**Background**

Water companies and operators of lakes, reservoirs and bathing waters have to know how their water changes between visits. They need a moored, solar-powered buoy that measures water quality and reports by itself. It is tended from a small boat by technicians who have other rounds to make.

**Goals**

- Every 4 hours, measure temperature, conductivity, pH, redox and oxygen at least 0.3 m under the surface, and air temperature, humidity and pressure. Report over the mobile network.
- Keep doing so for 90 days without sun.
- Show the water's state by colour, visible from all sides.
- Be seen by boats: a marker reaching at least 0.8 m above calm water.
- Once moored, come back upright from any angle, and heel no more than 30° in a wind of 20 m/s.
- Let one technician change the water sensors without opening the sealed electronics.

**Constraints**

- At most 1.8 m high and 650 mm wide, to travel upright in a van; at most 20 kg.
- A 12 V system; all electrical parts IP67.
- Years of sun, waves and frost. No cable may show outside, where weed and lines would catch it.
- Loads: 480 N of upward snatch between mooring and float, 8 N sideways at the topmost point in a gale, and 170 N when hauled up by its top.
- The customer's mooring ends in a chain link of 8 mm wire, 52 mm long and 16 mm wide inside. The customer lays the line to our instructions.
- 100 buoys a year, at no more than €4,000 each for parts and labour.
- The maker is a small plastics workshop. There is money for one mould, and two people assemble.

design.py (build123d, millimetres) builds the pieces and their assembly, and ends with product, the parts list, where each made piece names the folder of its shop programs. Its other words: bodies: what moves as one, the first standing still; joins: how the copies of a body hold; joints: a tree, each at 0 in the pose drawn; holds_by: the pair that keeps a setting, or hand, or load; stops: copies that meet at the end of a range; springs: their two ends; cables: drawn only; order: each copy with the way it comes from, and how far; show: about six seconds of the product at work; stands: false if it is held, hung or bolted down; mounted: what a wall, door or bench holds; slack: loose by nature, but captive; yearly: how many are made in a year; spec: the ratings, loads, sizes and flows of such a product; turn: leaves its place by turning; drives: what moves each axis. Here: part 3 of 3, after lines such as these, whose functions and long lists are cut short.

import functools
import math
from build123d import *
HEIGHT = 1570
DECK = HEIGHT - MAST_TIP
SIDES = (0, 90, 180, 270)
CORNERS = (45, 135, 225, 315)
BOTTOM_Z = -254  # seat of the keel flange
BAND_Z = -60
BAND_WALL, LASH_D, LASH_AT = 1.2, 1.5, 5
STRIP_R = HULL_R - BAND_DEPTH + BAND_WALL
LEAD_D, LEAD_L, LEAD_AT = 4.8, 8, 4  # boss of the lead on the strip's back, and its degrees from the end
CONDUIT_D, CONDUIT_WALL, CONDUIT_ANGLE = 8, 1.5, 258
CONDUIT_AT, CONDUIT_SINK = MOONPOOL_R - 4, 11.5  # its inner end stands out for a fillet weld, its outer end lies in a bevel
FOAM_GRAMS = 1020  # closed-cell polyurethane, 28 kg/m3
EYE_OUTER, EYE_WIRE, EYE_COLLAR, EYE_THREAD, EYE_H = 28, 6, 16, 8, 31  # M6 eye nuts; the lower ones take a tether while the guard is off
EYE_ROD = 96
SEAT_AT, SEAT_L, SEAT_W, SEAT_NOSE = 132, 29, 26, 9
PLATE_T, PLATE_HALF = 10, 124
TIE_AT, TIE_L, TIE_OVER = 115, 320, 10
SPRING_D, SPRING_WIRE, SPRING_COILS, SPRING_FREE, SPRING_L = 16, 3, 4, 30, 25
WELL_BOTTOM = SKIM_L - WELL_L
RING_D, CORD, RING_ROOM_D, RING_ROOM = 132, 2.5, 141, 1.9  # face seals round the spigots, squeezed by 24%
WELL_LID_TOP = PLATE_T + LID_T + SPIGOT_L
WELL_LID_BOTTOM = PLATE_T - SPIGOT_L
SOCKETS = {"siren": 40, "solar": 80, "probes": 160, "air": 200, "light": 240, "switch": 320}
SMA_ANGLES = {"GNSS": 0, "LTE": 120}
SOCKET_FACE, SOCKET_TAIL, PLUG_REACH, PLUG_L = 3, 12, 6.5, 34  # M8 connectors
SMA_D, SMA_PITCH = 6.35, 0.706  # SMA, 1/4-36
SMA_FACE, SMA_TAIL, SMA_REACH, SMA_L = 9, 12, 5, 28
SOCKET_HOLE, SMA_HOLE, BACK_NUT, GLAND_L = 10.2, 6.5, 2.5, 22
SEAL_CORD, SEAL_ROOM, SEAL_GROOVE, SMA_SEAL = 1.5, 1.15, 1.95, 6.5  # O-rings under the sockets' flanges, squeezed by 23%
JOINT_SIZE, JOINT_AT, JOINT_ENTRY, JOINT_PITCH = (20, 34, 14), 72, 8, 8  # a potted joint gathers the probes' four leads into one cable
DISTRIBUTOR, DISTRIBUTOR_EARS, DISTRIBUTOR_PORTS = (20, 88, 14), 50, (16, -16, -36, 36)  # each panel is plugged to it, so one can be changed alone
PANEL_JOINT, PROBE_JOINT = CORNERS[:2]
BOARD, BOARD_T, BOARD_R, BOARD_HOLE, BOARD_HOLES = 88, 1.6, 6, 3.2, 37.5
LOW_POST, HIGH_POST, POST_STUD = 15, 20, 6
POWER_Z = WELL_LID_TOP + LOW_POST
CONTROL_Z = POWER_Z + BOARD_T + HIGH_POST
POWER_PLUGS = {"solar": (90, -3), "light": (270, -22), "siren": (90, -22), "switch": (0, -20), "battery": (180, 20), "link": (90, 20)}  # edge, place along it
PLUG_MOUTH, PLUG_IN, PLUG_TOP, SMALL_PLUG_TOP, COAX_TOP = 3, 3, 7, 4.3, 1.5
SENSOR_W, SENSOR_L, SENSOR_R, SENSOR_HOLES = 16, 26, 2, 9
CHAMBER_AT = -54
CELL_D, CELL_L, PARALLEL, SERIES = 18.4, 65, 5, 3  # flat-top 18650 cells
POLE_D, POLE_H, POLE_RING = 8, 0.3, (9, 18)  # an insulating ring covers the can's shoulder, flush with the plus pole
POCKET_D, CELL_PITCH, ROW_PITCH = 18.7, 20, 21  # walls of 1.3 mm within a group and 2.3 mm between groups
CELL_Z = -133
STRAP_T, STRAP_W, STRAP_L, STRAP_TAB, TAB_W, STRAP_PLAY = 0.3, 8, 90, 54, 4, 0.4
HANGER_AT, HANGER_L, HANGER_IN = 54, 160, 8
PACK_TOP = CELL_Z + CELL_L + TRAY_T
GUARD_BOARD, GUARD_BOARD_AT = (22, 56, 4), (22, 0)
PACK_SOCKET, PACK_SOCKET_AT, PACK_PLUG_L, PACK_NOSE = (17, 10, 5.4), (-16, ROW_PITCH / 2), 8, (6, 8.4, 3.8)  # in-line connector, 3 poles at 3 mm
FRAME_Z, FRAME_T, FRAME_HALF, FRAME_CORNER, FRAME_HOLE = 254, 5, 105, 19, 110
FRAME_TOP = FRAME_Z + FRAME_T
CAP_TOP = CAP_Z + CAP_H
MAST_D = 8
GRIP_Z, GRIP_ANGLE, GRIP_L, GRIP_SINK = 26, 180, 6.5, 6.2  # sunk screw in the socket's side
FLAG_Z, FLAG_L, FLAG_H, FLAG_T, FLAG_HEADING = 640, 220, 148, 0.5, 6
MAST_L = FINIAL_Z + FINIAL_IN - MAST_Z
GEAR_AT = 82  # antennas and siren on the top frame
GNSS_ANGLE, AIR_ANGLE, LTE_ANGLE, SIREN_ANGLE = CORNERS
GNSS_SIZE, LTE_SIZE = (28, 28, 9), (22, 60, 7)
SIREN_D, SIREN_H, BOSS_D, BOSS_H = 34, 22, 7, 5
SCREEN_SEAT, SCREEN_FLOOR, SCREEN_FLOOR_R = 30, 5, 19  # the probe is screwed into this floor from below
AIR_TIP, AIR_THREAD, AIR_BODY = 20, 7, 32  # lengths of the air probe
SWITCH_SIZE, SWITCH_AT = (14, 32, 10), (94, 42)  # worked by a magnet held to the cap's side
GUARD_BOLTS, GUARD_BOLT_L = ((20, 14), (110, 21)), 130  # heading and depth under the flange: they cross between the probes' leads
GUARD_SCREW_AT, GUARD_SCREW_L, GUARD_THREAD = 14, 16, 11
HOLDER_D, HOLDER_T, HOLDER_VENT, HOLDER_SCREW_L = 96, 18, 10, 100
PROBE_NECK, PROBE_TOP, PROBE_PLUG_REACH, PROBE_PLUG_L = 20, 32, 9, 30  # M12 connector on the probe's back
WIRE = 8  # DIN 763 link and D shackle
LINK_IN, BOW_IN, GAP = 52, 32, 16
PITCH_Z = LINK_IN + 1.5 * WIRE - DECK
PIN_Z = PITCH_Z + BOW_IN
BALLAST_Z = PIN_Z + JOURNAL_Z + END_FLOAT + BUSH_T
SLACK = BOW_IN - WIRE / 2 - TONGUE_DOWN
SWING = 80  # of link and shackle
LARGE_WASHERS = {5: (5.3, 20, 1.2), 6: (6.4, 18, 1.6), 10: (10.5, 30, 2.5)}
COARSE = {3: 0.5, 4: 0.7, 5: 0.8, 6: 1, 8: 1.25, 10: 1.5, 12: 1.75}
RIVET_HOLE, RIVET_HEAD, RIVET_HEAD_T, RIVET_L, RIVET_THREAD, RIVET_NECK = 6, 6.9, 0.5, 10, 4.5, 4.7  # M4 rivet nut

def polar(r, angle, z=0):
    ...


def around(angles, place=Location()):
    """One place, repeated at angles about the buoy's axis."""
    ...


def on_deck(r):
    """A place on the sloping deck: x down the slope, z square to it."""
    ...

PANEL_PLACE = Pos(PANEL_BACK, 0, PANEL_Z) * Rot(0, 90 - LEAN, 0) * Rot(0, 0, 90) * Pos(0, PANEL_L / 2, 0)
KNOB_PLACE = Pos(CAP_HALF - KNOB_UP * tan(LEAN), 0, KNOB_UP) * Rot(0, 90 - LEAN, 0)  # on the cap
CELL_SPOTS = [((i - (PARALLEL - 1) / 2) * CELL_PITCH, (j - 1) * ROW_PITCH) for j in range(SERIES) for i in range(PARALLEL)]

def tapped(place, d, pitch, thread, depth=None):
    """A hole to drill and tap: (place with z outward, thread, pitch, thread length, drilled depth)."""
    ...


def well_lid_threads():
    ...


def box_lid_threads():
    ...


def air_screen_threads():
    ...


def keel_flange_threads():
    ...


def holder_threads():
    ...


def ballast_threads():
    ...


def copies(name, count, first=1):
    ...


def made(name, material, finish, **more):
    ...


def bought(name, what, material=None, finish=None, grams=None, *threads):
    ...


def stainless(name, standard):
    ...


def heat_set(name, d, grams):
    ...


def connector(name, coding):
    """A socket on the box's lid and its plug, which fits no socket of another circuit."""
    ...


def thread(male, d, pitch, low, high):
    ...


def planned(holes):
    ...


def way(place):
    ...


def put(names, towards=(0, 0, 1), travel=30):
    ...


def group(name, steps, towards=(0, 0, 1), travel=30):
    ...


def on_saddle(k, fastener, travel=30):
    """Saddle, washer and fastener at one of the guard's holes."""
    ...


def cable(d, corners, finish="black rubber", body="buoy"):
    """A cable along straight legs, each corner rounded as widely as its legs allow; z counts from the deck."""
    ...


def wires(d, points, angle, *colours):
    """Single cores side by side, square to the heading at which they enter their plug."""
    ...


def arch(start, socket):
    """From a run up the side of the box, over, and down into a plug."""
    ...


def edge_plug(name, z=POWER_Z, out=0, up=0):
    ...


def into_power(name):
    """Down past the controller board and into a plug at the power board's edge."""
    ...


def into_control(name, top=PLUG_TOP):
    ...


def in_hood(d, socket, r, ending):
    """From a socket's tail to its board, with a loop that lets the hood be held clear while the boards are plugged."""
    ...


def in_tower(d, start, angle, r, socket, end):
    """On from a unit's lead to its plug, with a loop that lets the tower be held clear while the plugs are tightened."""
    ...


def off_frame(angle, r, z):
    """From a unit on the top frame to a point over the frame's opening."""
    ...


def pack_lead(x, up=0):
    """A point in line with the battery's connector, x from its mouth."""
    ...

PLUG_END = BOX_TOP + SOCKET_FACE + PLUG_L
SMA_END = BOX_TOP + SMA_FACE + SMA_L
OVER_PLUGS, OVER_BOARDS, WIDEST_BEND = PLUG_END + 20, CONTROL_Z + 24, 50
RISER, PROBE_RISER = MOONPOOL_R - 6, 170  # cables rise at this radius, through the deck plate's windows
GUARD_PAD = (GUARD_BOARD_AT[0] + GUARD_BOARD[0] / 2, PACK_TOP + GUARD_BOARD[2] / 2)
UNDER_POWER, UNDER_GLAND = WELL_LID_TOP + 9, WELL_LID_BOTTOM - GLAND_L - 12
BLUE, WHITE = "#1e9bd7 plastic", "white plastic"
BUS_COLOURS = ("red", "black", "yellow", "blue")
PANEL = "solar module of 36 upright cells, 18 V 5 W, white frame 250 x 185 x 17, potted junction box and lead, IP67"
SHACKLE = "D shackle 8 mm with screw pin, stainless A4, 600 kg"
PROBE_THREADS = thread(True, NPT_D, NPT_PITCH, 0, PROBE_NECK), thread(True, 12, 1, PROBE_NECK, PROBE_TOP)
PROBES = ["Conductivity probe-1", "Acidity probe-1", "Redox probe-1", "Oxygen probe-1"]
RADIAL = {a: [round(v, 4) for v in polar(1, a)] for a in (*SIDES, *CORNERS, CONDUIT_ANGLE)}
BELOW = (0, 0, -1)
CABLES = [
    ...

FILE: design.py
    cable(5, [*[polar(JOINT_AT, PROBE_JOINT, BOTTOM_Z + JOINT_SIZE[2] + up) for up in (0, 25)], polar(RISER, PROBE_RISER, WELL_BOTTOM), *arch(PROBE_RISER, SOCKETS["probes"])]),
    cable(4, [*[polar(r, CONDUIT_ANGLE, BAND_Z) for r in (STRIP_R - LEAD_L, CONDUIT_AT, CONDUIT_AT - 18)], polar(RISER, CONDUIT_ANGLE, -15),
              *arch(CONDUIT_ANGLE, SOCKETS["light"])]),
    in_tower(5, [polar(JOINT_AT, PANEL_JOINT, FRAME_Z - DISTRIBUTOR[2])], PANEL_JOINT, 64, SOCKETS["solar"], PLUG_END),
    in_tower(3.5, [polar(GEAR_AT, AIR_ANGLE, CAP_TOP + SCREEN_SEAT - AIR_BODY), *off_frame(AIR_ANGLE, GEAR_AT, 5)], AIR_ANGLE, 38, SOCKETS["air"], PLUG_END),
    in_tower(3.5, off_frame(SIREN_ANGLE, GEAR_AT - SIREN_D / 2, BOSS_H + 6), SIREN_ANGLE, 43, SOCKETS["siren"], PLUG_END),
    in_tower(2.8, off_frame(GNSS_ANGLE, GEAR_AT - GNSS_SIZE[0] / 2, 4.5), GNSS_ANGLE, 48, SMA_ANGLES["GNSS"], SMA_END),
    in_tower(2.8, off_frame(LTE_ANGLE, GEAR_AT - LTE_SIZE[0] / 2, 4.5), LTE_ANGLE, 53, SMA_ANGLES["LTE"], SMA_END),
    in_tower(4, [(SWITCH_AT[0] - SWITCH_SIZE[0] / 2, SWITCH_AT[1] - 12, FRAME_TOP + 5), *off_frame(15, GEAR_AT - 10, 5)], 15, 58, SOCKETS["switch"], PLUG_END),
    *[in_hood(3, SOCKETS[name], r, into_power(name)) for name, r in (("siren", 57), ("solar", 53), ("light", 49), ("switch", 45))],
    *[in_hood(3, SOCKETS[name], r, into_control(name)) for name, r in (("probes", 41), ("air", 37))],
    *[in_hood(1.2, SMA_ANGLES[name], r, into_control(name, COAX_TOP)) for name, r in (("GNSS", 33), ("LTE", 30))],
    *wires(1.4, [edge_plug("link", z, out) for z, out in ((POWER_Z, 0), (POWER_Z, 12), (CONTROL_Z, 12), (CONTROL_Z, 0))], POWER_PLUGS["link"][0], "red", *["grey"] * 9),
    *wires(1.4, [pack_lead(GUARD_BOARD_AT[0] - GUARD_BOARD[0] / 2 - PACK_SOCKET_AT[0]), pack_lead(PACK_SOCKET[0])], POWER_PLUGS["battery"][0], "red", "black", "white"),
    # This lead is drawn through the gland and pinned while it is dead; the pack is plugged to it under the well lid
    *wires(1.4, [pack_lead(-PACK_PLUG_L), *[pack_lead(-PACK_PLUG_L - 14, up) for up in (0, 20)],
                 *[(0.6, 0, z) for z in (UNDER_GLAND - 10, UNDER_GLAND + 6, WELL_LID_TOP, UNDER_POWER)],
                 *[edge_plug("battery", out=out, up=UNDER_POWER - edge_plug("battery").Z) for out in (-6, 9)], edge_plug("battery", out=9), edge_plug("battery", out=-PLUG_IN)],
           POWER_PLUGS["battery"][0], "red", "black", "white"),
    *wires(0.8, [*[(CHAMBER_AT + SENSOR_W / 2 + x, 0, WELL_LID_BOTTOM - LOW_POST - BOARD_T - 1.5) for x in (0, 8)], (-20, 0, UNDER_GLAND), (-0.7, 0, UNDER_GLAND),
                 (-0.7, 0, WELL_LID_TOP), (-0.7, 0, UNDER_POWER), (BOARD / 2, -8, UNDER_POWER), *[(BOARD / 2 + 10, -8, z) for z in (UNDER_POWER, OVER_BOARDS)],
                 *into_control("chamber", SMALL_PLUG_TOP)], 0, *BUS_COLOURS),
    *[cable(1.6, [(STRAP_TAB, tab, z), (STRAP_TAB + 6, tab, z), (STRAP_TAB + 6, y, PACK_TOP + 11), (GUARD_PAD[0] + 8, y, GUARD_PAD[1]), (GUARD_PAD[0], y, GUARD_PAD[1])], colour)
      for tab, y, z, colour in ((-ROW_PITCH, -ROW_PITCH, CELL_Z - STRAP_T / 2, "black plastic"), (0, -ROW_PITCH / 2, CELL_Z + CELL_L, "blue plastic"),
                                (0, ROW_PITCH / 2, CELL_Z - STRAP_T / 2, "yellow plastic"), (ROW_PITCH, ROW_PITCH, CELL_Z + CELL_L, "red plastic"))],
    # Seizing wire locks the shackle's pin to its bow
    cable(0.8, [(x, y, PIN_Z + z) for x, y, z in ((0, -25, 3), (0, -25, -6), (5, -15, -14), (0, -7, -15), (-5, -15, -14), (-1, -24, -7))], "stainless steel", "shackle"),
]

HULL_STEPS = [
    {"put": ["Hull-1"]},
    put(copies("Rod sleeve", 4), travel=80),
    put(copies("Tie sleeve", 4), travel=260),
    put("Light conduit-1", RADIAL[CONDUIT_ANGLE], 190),
    *[put([f"Deck drop-{k + 1}", f"Panel seat-{k + 1}"], way(p), 15) for k, p in enumerate(around(SIDES, on_deck(SEAT_AT)))],
    {"put": ["Foam core-1"], "in_place": "poured"},
    put(copies("Fill plug", 2)),
    {"put": ["Light diffuser-1"], "in_place": "wound"},
    {"put": ["Light strip-1"], "in_place": "threaded"},
    {"put": copies("Light cord", 2), "in_place": "tied"},
    put(copies("Eye pad", 4, 5), BELOW, 110),
    put(copies("Eye nut", 4, 5), BELOW, 110),
    put(copies("Eye rod", 4), travel=100),
    put(copies("Eye pad", 4)),
    put(copies("Eye nut", 4)),
]
WELL_STEPS = [{"put": ["Deck plate-1"]}, put([*copies("Foot insert", 4), *copies("Box insert", 6)]), put("Well tube-1", BELOW), put("Well floor-1", BELOW)]
KEEL_STEPS = [
    {"put": ["Keel flange-1"]},
    put("Cable joint-1"), put(copies("Joint screw", 2)),
    put(copies("Holder spacer", 4), BELOW), put("Probe holder-1", BELOW),
    put(copies("Holder washer", 4), BELOW), put(copies("Holder screw", 4), BELOW, 110),
]
BALLAST_STEPS = [{"put": ["Ballast-1"]}, put("Swivel bush-1"), put("Swivel bush-2", BELOW), put("Swivel spindle-1", BELOW, 80),
                 put("Swivel washer-1"), put("Swivel nut-1"), {"put": ["Split pin-1"], "in_place": "opened"}]
GUARD_STEPS = [{"put": ["Guard tube-1"]}, *group("swivel", BALLAST_STEPS, BELOW, 60),
               *[step for k in range(1, 5) for step in on_saddle(k + 4, f"Guard screw-{k}")]]
PACK_STEPS = [
    {"put": ["Cell tray-1"]},
    *[step for k, (_, y) in enumerate(CELL_SPOTS, 1) for step in group(f"cell {k}", [{"put": [f"Cell-{k}"]}, put(f"Insulating ring-{k}", (0, 0, 1) if y else BELOW)])],
    put("Cell tray-2"),
    put(["Link strap-2", "End strap-2"]),
    put(["Link strap-1", "End strap-1"], BELOW),
    put(["Protection board-1", "Battery socket-1", "Desiccant-1"]),
]
CORE_STEPS = [
    {"put": ["Well lid-1"]},
    put("O-ring-1", BELOW), put("O-ring-2"),
    put(copies("Battery hanger", 2), BELOW), put(copies("Battery washer", 2, 5), BELOW, 160), put(copies("Hanger nut", 2), BELOW, 160),
    put(["Battery gland-1", *copies("Short standoff", 2, 5)], BELOW),
    put("Sensor board-1", BELOW), put(copies("Board screw", 2, 5), BELOW),
    put(copies("Battery nut", 2), BELOW, 100), put(copies("Battery washer", 2), BELOW, 100),
    *group("pack", PACK_STEPS, BELOW, 100),
    put(copies("Battery washer", 2, 3), BELOW), put(copies("Battery nut", 2, 3), BELOW),
    put(["Vent-1", *copies("Short standoff", 4)]),
    put("Power board-1"), put(copies("Long standoff", 4)), put("Controller board-1"), put(copies("Board screw", 4)),
    put("Battery plug-1", RADIAL[180], 12),
]
PORTS = ["Solar {}-1", "Bus {}-1", "Bus {}-2", "Light {}-1", "Siren {}-1", "Switch {}-1", "Antenna {}-1", "Antenna {}-2"]
HOOD_STEPS = [{"put": ["Box lid-1"]}, put([*copies("Socket seal", len(SOCKETS)), *copies("Antenna seal", 2)]),
              put([*[name.format("socket") for name in PORTS], "Vent-2"]), put([*copies("Socket nut", len(SOCKETS)), *copies("Antenna nut", 2)], BELOW),
              put("Box tube-1", BELOW), put("Box flange-1", BELOW)]


def panel_steps(k):
    normal = Vector(way(Rot(0, 0, SIDES[k]) * PANEL_PLACE))
    nuts = put(copies("Panel nut", 4, 4 * k + 1), -normal, 15)
    unit = {"put": [f"Panel {part}-{k + 1}" for part in ("frame", "gasket", "glass", "cells", "junction box")]}
    return [*group(f"panel {k + 1}", [unit, nuts], normal, 40), put(copies("Panel screw", 4, 4 * k + 1), -normal, 15)]


FRAME_STEPS = [
    {"put": ["Top frame-1"]},
    *[put(f"Lug insert-{k + 1}", way(p), 15) for k, p in enumerate(around(SIDES, KNOB_PLACE))],
    put(["Satellite antenna-1", "Cellular antenna-1", "Main switch-1", "Siren-1"]), put(copies("Siren screw", 2)),
    put("Solar distributor-1", BELOW), put(copies("Joint screw", 2, 3), BELOW),
    put(copies("Solar plug", 4, 2), BELOW),  # on the panels' leads, with the frame held over the tower; in service they are reached through its open foot
]
TOWER_STEPS = [{"put": copies("Corner post", 4)}, put(copies("Post insert", 4)), *[step for k in range(4) for step in panel_steps(k)],
               *group("top frame", FRAME_STEPS), put(copies("Frame screw", 4))]
CAP_STEPS = [{"put": ["Cap-1"]}, *group("air", [{"put": ["Air screen-1"]}, put("Air probe-1", BELOW)]), put(copies("Screen screw", 3), BELOW),
             put("Mast socket-1"), put(copies("Socket screw", 4), BELOW), put("Mast-1", travel=50), put("Mast screw-1", RADIAL[GRIP_ANGLE]),
             put("Flag collar-1", travel=180), put("Flag-1", travel=180), put("Finial-1")]
ORDER = [
    *HULL_STEPS,
    *group("well", WELL_STEPS, travel=170),
    *group("keel", KEEL_STEPS, BELOW, 40),
    put(copies("Tie rod", 4), travel=330), put(copies("Tie washer", 4, 5), BELOW), put(copies("Tie nut", 4, 5), BELOW),
    put(copies("Tie washer", 4, 9), travel=50), put(copies("Tie spring", 4), travel=50), put(copies("Tie washer", 4)), put(copies("Tie nut", 4)),
    *group("core", CORE_STEPS, travel=280),
    *group("hood", HOOD_STEPS, travel=70),
    put(copies("Box washer", 6)), put(copies("Box screw", 6)),
    put([name.format("plug") for name in PORTS]),  # in the open, with the tower standing by on its looped leads
    *group("tower", [
        *TOWER_STEPS,
        *group("cap", CAP_STEPS, travel=50),  # the air probe's lead hangs from it, so the tower comes with its cap on
        *[step for k, p in enumerate(around(SIDES, KNOB_PLACE), 1) for step in group(f"knob {k}", [{"put": [f"Knob screw-{k}"]}, put(f"Cap knob-{k}", way(p), 10)], way(p), 20)],
    ], travel=170),
    *[put(f"Foot clamp-{k + 1}", RADIAL[a]) for k, a in enumerate(CORNERS)],
    put(copies("Foot washer", 4)), put(copies("Foot screw", 4)),
    put(PROBES, BELOW, 50), put(copies("Probe plug", 4), travel=12),
    *group("guard", GUARD_STEPS, BELOW, 290),
    *[step for k in (1, 2) for step in on_saddle(k, f"Guard bolt-{k}", GUARD_BOLT_L + 10) + on_saddle(k + 2, f"Guard nut-{k}")],
    *group("shackle", [{"put": ["Shackle bow-1"]}, {"put": ["Mooring link-1"], "along": "Shackle bow-1"}], BELOW),
    put("Shackle pin-1", (0, -1, 0), 40),
]


def placed(steps):
    return [name for step in steps for name in (placed(step["steps"]) if "group" in step else step["put"]) if name[0] != "@"]


MOVING = {"mooring": ["Mooring link-1"], "shackle": ["Shackle bow-1", "Shackle pin-1"],
          "spindle": ["Swivel spindle-1", "Swivel washer-1", "Swivel nut-1", "Split pin-1"], "flag": ["Flag-1"]}

product = {
    "name": "Solar water-quality buoy",
    "yearly": 100,
    "pieces": {
        **made("Hull", "HDPE", "black plastic"),
        **made("Rod sleeve", "HDPE", "black plastic"),
        **made("Tie sleeve", "HDPE", "black plastic"),
        **made("Tie spring", "stainless steel 304", "stainless steel"),
        **made("Light conduit", "HDPE", "black plastic"),
        **made("Fill plug", "HDPE", "black plastic"),
        **made("Eye pad", "ASA", BLUE),
        **made("Deck drop", "HDPE", BLUE),
        **made("Panel seat", "HDPE", BLUE),
        **made("Deck plate", "ASA", WHITE),
        **made("Well tube", "ABS", "grey plastic"),
        **made("Well floor", "ABS", "grey plastic"),
        **made("Well lid", "ABS", "grey plastic", threads=planned(well_lid_threads())),
        **made("Box flange", "ABS", "grey plastic"),
        **made("Box tube", "ABS", "grey plastic"),
        **made("Box lid", "ABS", "grey plastic", threads=planned(box_lid_threads())),
        **made("Power board", "FR4", "green"),
        **made("Controller board", "FR4", "green"),
        **made("Sensor board", "FR4", "green"),
        **made("Cell tray", "ASA", BLUE),
        **made("Link strap", "stainless steel 304", "stainless steel"),
        **made("End strap", "stainless steel 304", "stainless steel"),
        **made("Corner post", "ASA", WHITE),
        **made("Foot clamp", "ASA", BLUE),
        **made("Top frame", "ASA", WHITE),
        **made("Air screen", "ASA", WHITE, threads=planned(air_screen_threads())),
        **made("Cap", "ASA", WHITE),
        **made("Cap knob", "ASA", BLUE),
        **made("Mast socket", "ASA", BLUE),
        **made("Flag collar", "ASA", WHITE),
        **made("Finial", "ASA", WHITE),
        **made("Flag", "fabric", "#c9dcf2 fabric"),
        **made("Keel flange", "PVC", "dark grey plastic", threads=planned(keel_flange_threads())),
        **made("Holder spacer", "PVC", "dark grey plastic"),
        **made("Guard tube", "PVC", "dark grey plastic"),
        **made("Guard saddle", "ASA", BLUE),
        **made("Probe holder", "acetal (POM)", "black plastic", threads=planned(holder_threads())),
        **made("Ballast", "stainless steel 316", "stainless steel", threads=planned(ballast_threads())),
        **made("Swivel bush", "acetal (POM)", "black plastic"),
        **made("Swivel spindle", "stainless steel 316", "stainless steel"),
        **bought("Mast", f"pultruded glass-fibre rod {MAST_D} x {MAST_L}, 40 GPa, 690 MPa", "GRP", WHITE, 47),
        **bought("Foam core", "two-part polyurethane pour resin, rises to a rigid closed-cell core of 28 kg/m3", "polyurethane resin", "#e6d9a8 plastic", FOAM_GRAMS),
        **bought("Light strip", "potted RGB LED strip lamp 12 V 4.1 W a colour, 30 LEDs a metre on 6 mm tape, 8 x 4, 1.7 m, rear lead, IP68", "silicone", WHITE, 66),
        **bought("Light diffuser", "opal silicone diffuser sleeve for LED strip, 14 x 7, wall 1.2, 1.7 m, ends bonded", "silicone", WHITE, 83),
        **bought("Light cord", f"braided polyester cord {LASH_D} mm, 1.8 m, breaks at 700 N", "polyester", "white fabric", 3),
        **bought("Eye nut", "ring nut with eye M6, 28 across, 75 kg, stainless A4", "stainless steel 316", "stainless steel", 20, thread(False, 6, 1, 0, EYE_THREAD)),
        **bought("Shackle bow", SHACKLE, "stainless steel 316", "stainless steel", 48,
                 {**thread(False, WIRE, 1.25, 0, 0), "from": [0, GAP / 2, 0], "to": [0, GAP / 2 + WIRE, 0]}),
        **bought("Shackle pin", SHACKLE, "stainless steel 316", "stainless steel", 19, thread(True, WIRE, 1.25, -GAP / 2 - WIRE, -GAP / 2)),
        **bought("Mooring link", "top link of the mooring chain DIN763 8 x 52, stainless A4, 400 kg", "stainless steel 316", "stainless steel", 58),
        **bought("Conductivity probe", "conductivity and temperature sensor probe, 0-100 mS/cm, RS-485, 12 V 0.4 W, supply and bus galvanically isolated, 3/4 NPT, M12 connector, IP68", "PVC", "black plastic", 150, *PROBE_THREADS),
        **bought("Acidity probe", "pH sensor probe, 0-14, RS-485, 12 V 0.3 W, supply and bus galvanically isolated, 3/4 NPT, M12 connector, IP68", "PVC", "blue plastic", 140, *PROBE_THREADS),
        **bought("Redox probe", "redox sensor probe, 1000 mV, RS-485, 12 V 0.3 W, supply and bus galvanically isolated, 3/4 NPT, M12 connector, IP68", "PVC", "yellow plastic", 140, *PROBE_THREADS),
        **bought("Oxygen probe", "optical oxygen sensor probe, 0-20 mg/l, RS-485, 12 V 0.5 W, 3/4 NPT, M12 connector, IP68", "PVC", "grey plastic", 170, *PROBE_THREADS),
        **bought("Probe plug", "overmoulded cable plug M12 A, 4 pins, 30 V, 4 A, for lasting immersion, IP68", "TPU", "black plastic", 14, thread(False, 12, 1, -PROBE_PLUG_REACH, 0)),
        **bought("Air probe", "potted air temperature, humidity and pressure sensor probe with sintered filter, RS-485, 12 V 0.1 W, IP67", "PC", "light grey plastic", 12,
                 thread(True, 10, 0.75, -AIR_THREAD, 0)),
        **bought("Cable joint", "potted cable junction box, four leads into one, 30 V, 3 A, IP68", "ABS", "black plastic", 14),
        **bought("Solar distributor", "potted distribution box, four M8 B sockets into one 5-core cable, 30 V, 3 A, IP67", "PA6", "black plastic", 40,
                 *planned([tapped(Pos(0, y, DISTRIBUTOR[2] + SOCKET_FACE), 8, 1, 7) for y in DISTRIBUTOR_PORTS])),
        **bought("Panel frame", PANEL, "aluminium", "#e9ebee paint", 139),
        **bought("Panel gasket", PANEL, "rubber EPDM", "white rubber", 6),
        **bought("Panel glass", PANEL, "glass", "white", 383),
        **bought("Panel cells", PANEL, "silicon", "#10121f plastic", 23),
        **bought("Panel junction box", PANEL, "abs", "black plastic", 45),
        **bought("Cell", "lithium-ion cell 18650, flat top, 3.6 V 3.4 Ah, steel can", "steel DC01", "green plastic", 46),
        **bought("Insulating ring", f"self-adhesive fish-paper insulating ring {POLE_RING[1]} x {POLE_RING[0]} x {POLE_H}", "paper", "dark green plastic", 0.07),
        **bought("Battery socket", "keyed in-line connector, 3 poles at 3 mm, female contacts, 30 V, 5 A, on a self-adhesive pad", "PA6 V0", "black plastic", 1.2),
        **bought("Battery plug", "keyed in-line connector plug with latch, 3 poles at 3 mm, male contacts, 30 V, 5 A", "PA6 V0", "black plastic", 1),
        **bought("Protection board", "3S lithium-ion protection module 12.6 V 5 A with balancer and thermistor", "FR4", "blue plastic", 8),
        **bought("Desiccant", "silica gel sachet 10 g, self-adhesive", "paper", WHITE, 10),
        **bought("O-ring", f"ORING {RING_D}x{CORD}", "rubber EPDM", "black rubber"),  # stretched by 1.2% onto its spigot
        **bought("Battery gland", "GLAND M12"),  # its seal has a hole for each of the seven wires; drawn with one bore
        **bought("Vent", "pressure-equalising membrane vent M12 x 1.5, IP68", "PA6", "light grey plastic", 3, thread(True, 12, 1.5, -8, 0)),
        **connector("Solar", "B, 5 pins, 3 A"),
        **connector("Bus", "A, 4 pins, 3 A"),
        **connector("Light", "D, 4 pins, 4 A"),
        **connector("Siren", "A, 6 pins, 1.5 A"),
        **connector("Switch", "A, 3 pins, 3 A"),
        **bought("Socket seal", f"ORING 10x{SEAL_CORD}", "rubber EPDM", "black rubber"),
        **bought("Antenna seal", f"ORING {SMA_SEAL}x{SEAL_CORD}", "rubber EPDM", "black rubber"),
        **bought("Socket nut", "flat back nut for a panel connector, 10 x 0.75", "brass, nickel plated", "nickel", 1.4, thread(False, 10, 0.75, -BACK_NUT, 0)),
        **bought("Antenna nut", "flat back nut for an SMA bulkhead, 1/4-36", "brass, gold plated", "gold", 0.5, thread(False, SMA_D, SMA_PITCH, -BACK_NUT, 0)),
        **bought("Antenna socket", "SMA bulkhead socket with U.FL lead, IP67", "brass, gold plated", "gold", 5, thread(True, SMA_D, SMA_PITCH, -SMA_TAIL, SMA_FACE)),
        **bought("Antenna plug", "sealed SMA cable plug with face gasket and boot moulded onto its RG174 lead, IP67", "brass, gold plated", "gold", 4,
                 thread(False, SMA_D, SMA_PITCH, -SMA_REACH, 0)),
        **bought("Main switch", "magnetic latching reed switch module, 30 V 3 A, potted, self-adhesive, IP68", "ABS", "black plastic", 7),
        **bought("Satellite antenna", "active GNSS patch antenna 1.8 V, self-adhesive, IP67", "ABS", "black plastic", 20),
        **bought("Cellular antenna", "LTE-M and NB-IoT antenna 700-2700 MHz, self-adhesive, IP67", "ABS", "black plastic", 15),
        **bought("Siren", "piezo siren 12 V 1.8 W, 110 dB, IP67", "ABS", "black plastic", 20),
        **bought("Short standoff", f"brass board pillar M3, male and female, {LOW_POST} long", "brass", "brass", 3,
                 thread(True, 3, 0.5, -POST_STUD, 0), thread(False, 3, 0.5, LOW_POST - 8, LOW_POST)),
        **bought("Long standoff", f"brass board pillar M3, male and female, {HIGH_POST} long", "brass", "brass", 4,
                 thread(True, 3, 0.5, -POST_STUD, 0), thread(False, 3, 0.5, HIGH_POST - 8, HIGH_POST)),
        **heat_set("Foot insert", 6, 2),
        **heat_set("Box insert", 5, 1),
        **heat_set("Post insert", 4, 0.9),
        **heat_set("Lug insert", 5, 1),
        **bought("Panel nut", "blind rivet nut M4, reduced head, sheet 0.5-3, stainless A4", "stainless steel 316", "stainless steel", 1.1,
                 thread(False, 4, COARSE[4], -RIVET_L, RIVET_THREAD - RIVET_L)),
        **bought("Tie washer", "large or penny washer M5, 20 x 1.2, stainless A4", "stainless steel 316", "stainless steel", 2.8),
        **bought("Guard washer", "large or penny washer ISO7093 M6, 18 x 1.6, stainless A4", "stainless steel 316", "stainless steel", 2.8),
        **bought("Swivel washer", "large or penny washer ISO7093 M10, 30 x 2.5, stainless A4", "stainless steel 316", "stainless steel", 12.2),
        **bought("Split pin", "opened split pin ISO1234 3.2 x 20, in 10 mm pin, stainless A4", "stainless steel 316", "stainless steel", 1.4),
        # Rods and screws in metal threads that have no lock nut carry a nylon locking patch
        **stainless("Eye rod", f"ROD M6x{EYE_ROD}"),
        **stainless("Tie rod", f"ROD M5x{TIE_L}"),
        **stainless("Tie nut", "ISO7040 M5"),
        **stainless("Box screw", "ISO4762 M5x25"),
        **stainless("Box washer", "ISO7089 M5"),
        **stainless("Battery hanger", f"ROD M4x{HANGER_L}"),
        **stainless("Battery washer", "ISO7089 M4"),
        **stainless("Battery nut", "ISO10511 M4"),
        **stainless("Hanger nut", "ISO4032 M4"),
        **stainless("Swivel nut", "ISO7040 M10"),
        **stainless("Guard bolt", f"ISO4762 M6x{GUARD_BOLT_L}"),
        **stainless("Guard nut", "ISO7040 M6"),
        **stainless("Guard screw", f"ISO4762 M6x{GUARD_SCREW_L}"),
        **stainless("Holder screw", f"ISO4762 M5x{HOLDER_SCREW_L}"),
        **stainless("Holder washer", "ISO7089 M5"),
        **stainless("Panel screw", "ISO7380 M4x14"),
        **stainless("Foot washer", "ISO7089 M6"),
        **stainless("Foot screw", "ISO7380 M6x16"),
        **stainless("Frame screw", "ISO7380 M4x10"),
        **stainless("Knob screw", "ISO4017 M5x10"),
        **stainless("Board screw", "ISO4762 M3x6"),
        **stainless("Joint screw", "TAPPING 2.9x9.5"),
        **stainless("Mast screw", f"TAPPING 2.9x{GRIP_L}"),
        **stainless("Screen screw", "TAPPING 2.9x13"),
        **stainless("Siren screw", "TAPPING 2.9x9.5"),
        **stainless("Socket screw", "TAPPING 2.9x13"),
    },
    "bodies": {**MOVING, "buoy": [name for name in placed(ORDER) if all(name not in body for body in MOVING.values())]},
    "joins": [
        *[[name, "Hull-1", "weld"] for name in (*copies("Rod sleeve", 4), *copies("Tie sleeve", 4), "Light conduit-1")],  # hot-air welds that fill the bevels at both ends, but a fillet at the conduit's inner end
        *[[name, "Hull-1", "weld"] for name in (*copies("Deck drop", 4), *copies("Panel seat", 4))],  # hot-plate welds
        *[[name, "Hull-1", "weld"] for name in copies("Fill plug", 2)],  # spin welds
        *[[name, "Light diffuser-1", "tie"] for name in copies("Light cord", 2)],
        ["Well tube-1", "Deck plate-1", "glue"], ["Well floor-1", "Well tube-1", "glue"], ["Box tube-1", "Box flange-1", "glue"], ["Box lid-1", "Box tube-1", "glue"],  # solvent cement
        # The inserts are knurled and melted in; drawn plain, at the size of their holes
        *[[name, "Deck plate-1", "press"] for name in (*copies("Foot insert", 4), *copies("Box insert", 6))],
        *[[a, b, "press"] for a, b in zip(copies("Post insert", 4), copies("Corner post", 4))],
        *[[name, "Top frame-1", "press"] for name in copies("Lug insert", 4)],
        *[[name, f"Panel frame-{k // 4 + 1}", "crimp"] for k, name in enumerate(copies("Panel nut", 16))],  # set from behind with a rivet nut tool
        *[[a, b, "glue"] for a, b in zip(copies("Cap knob", 4), copies("Knob screw", 4))],  # epoxy
        *[[f"Panel {part}-{k}", f"Panel glass-{k}", "glue"] for part in ("frame", "gasket", "cells", "junction box") for k in range(1, 5)],  # laminated and sealed as sold
        *[[name, "Ballast-1", "press"] for name in copies("Swivel bush", 2)],  # each is loaded against its flange
        *[[name, "Mast-1", "glue"] for name in ("Mast socket-1", "Flag collar-1", "Finial-1")],  # epoxy
        *[[name, "Top frame-1", "glue"] for name in ("Satellite antenna-1", "Cellular antenna-1", "Main switch-1")],
        *[[name, "Cell tray-2", "glue"] for name in ("Protection board-1", "Battery socket-1", "Desiccant-1")],
        ["Battery plug-1", "Battery socket-1", "snap"],
        *[[f"Insulating ring-{k}", f"Cell-{k}", "glue"] for k in range(1, SERIES * PARALLEL + 1)],
        *[[cell, strap, "weld"] for row, straps in enumerate((("End strap-1", "Link strap-2"), ("Link strap-1", "Link strap-2"), ("Link strap-1", "End strap-2")))
          for cell in copies("Cell", PARALLEL, row * PARALLEL + 1) for strap in straps],  # spot welds
    ],
    "joints": [
        # The buoy heaves and drifts as far as its slack chain lets it; only the play in the top link is drawn
        {"name": "wave", "type": "turn-slide", "on": "mooring", "moves": "shackle", "at": [0, 0, DECK + PITCH_Z], "axis": [0, 0, 1], "about": [1, 0, 0],
         "range": {"slide": [-SLACK, 0], "turn": [-SWING, SWING]}, "slack": True, "holds_by": "load"},
        {"name": "roll", "type": "hinge", "on": "shackle", "moves": "spindle", "at": [0, 0, DECK + PIN_Z], "axis": [0, 1, 0], "range": [-SWING, SWING], "slack": True, "holds_by": "load"},
        {"name": "yaw", "type": "hinge", "on": "spindle", "moves": "buoy", "at": [0, 0, DECK + BALLAST_Z], "axis": [0, 0, 1], "holds_by": "load"},
        {"name": "flag", "type": "hinge", "on": "buoy", "moves": "flag", "at": [0, 0, DECK + FLAG_Z], "axis": [0, 0, 1], "holds_by": "load"},
    ],
    "stops": [{"joint": "wave.slide", "at": 0, "between": ["Shackle bow-1", "Mooring link-1"]},
              {"joint": "wave.slide", "at": -SLACK, "between": ["Swivel spindle-1", "Mooring link-1"]}],
    "drives": [],  # waves, wind and buoyancy move every axis
    "springs": [{"copy": f"Tie spring-{k}", **{end: ["buoy", list(polar(TIE_AT, a, DECK + PLATE_T + LARGE_WASHERS[5][2] + z))] for end, z in (("from", 0), ("to", SPRING_L))}}
                for k, a in enumerate(CORNERS, 1)],
    "cables": CABLES,
    "order": ORDER,
    "show": [
        {"move": {"roll": 13, "wave.turn": 5, "wave.slide": -12, "yaw": 30, "flag": -50}, "seconds": 1.2},
        {"light": True, "seconds": 0.4},
        {"move": {"roll": -13, "wave.turn": -8, "wave.slide": 0, "yaw": 100, "flag": -80}, "seconds": 1.5},
        {"move": {"roll": 6, "wave.turn": 13, "wave.slide": -15, "yaw": 190, "flag": -200}, "seconds": 1.5},
        {"move": {"roll": 0, "wave.turn": 0, "wave.slide": 0, "yaw": 270, "flag": -270}, "seconds": 1.4},
    ],
    "stands": False,
    "mounted": ["Mooring link-1"],  # water carries the buoy and the chain holds this link, which is taken as fixed
    "spec": {"size": [None, None, HEIGHT], "grams": 15000, "volts": 12, "ip": 67,
             "loads": [{"on": "Hull-1", "newtons": 480, "way": [0, 0, 1]},  # the chain's snatch in a wave
                       {"on": "Finial-1", "newtons": 8, "way": [1, 0, 0]},  # a gale on flag and mast
                       {"on": "Cap-1", "newtons": 170, "way": [0, 0, 1]}]},  # lifted by its cap
}
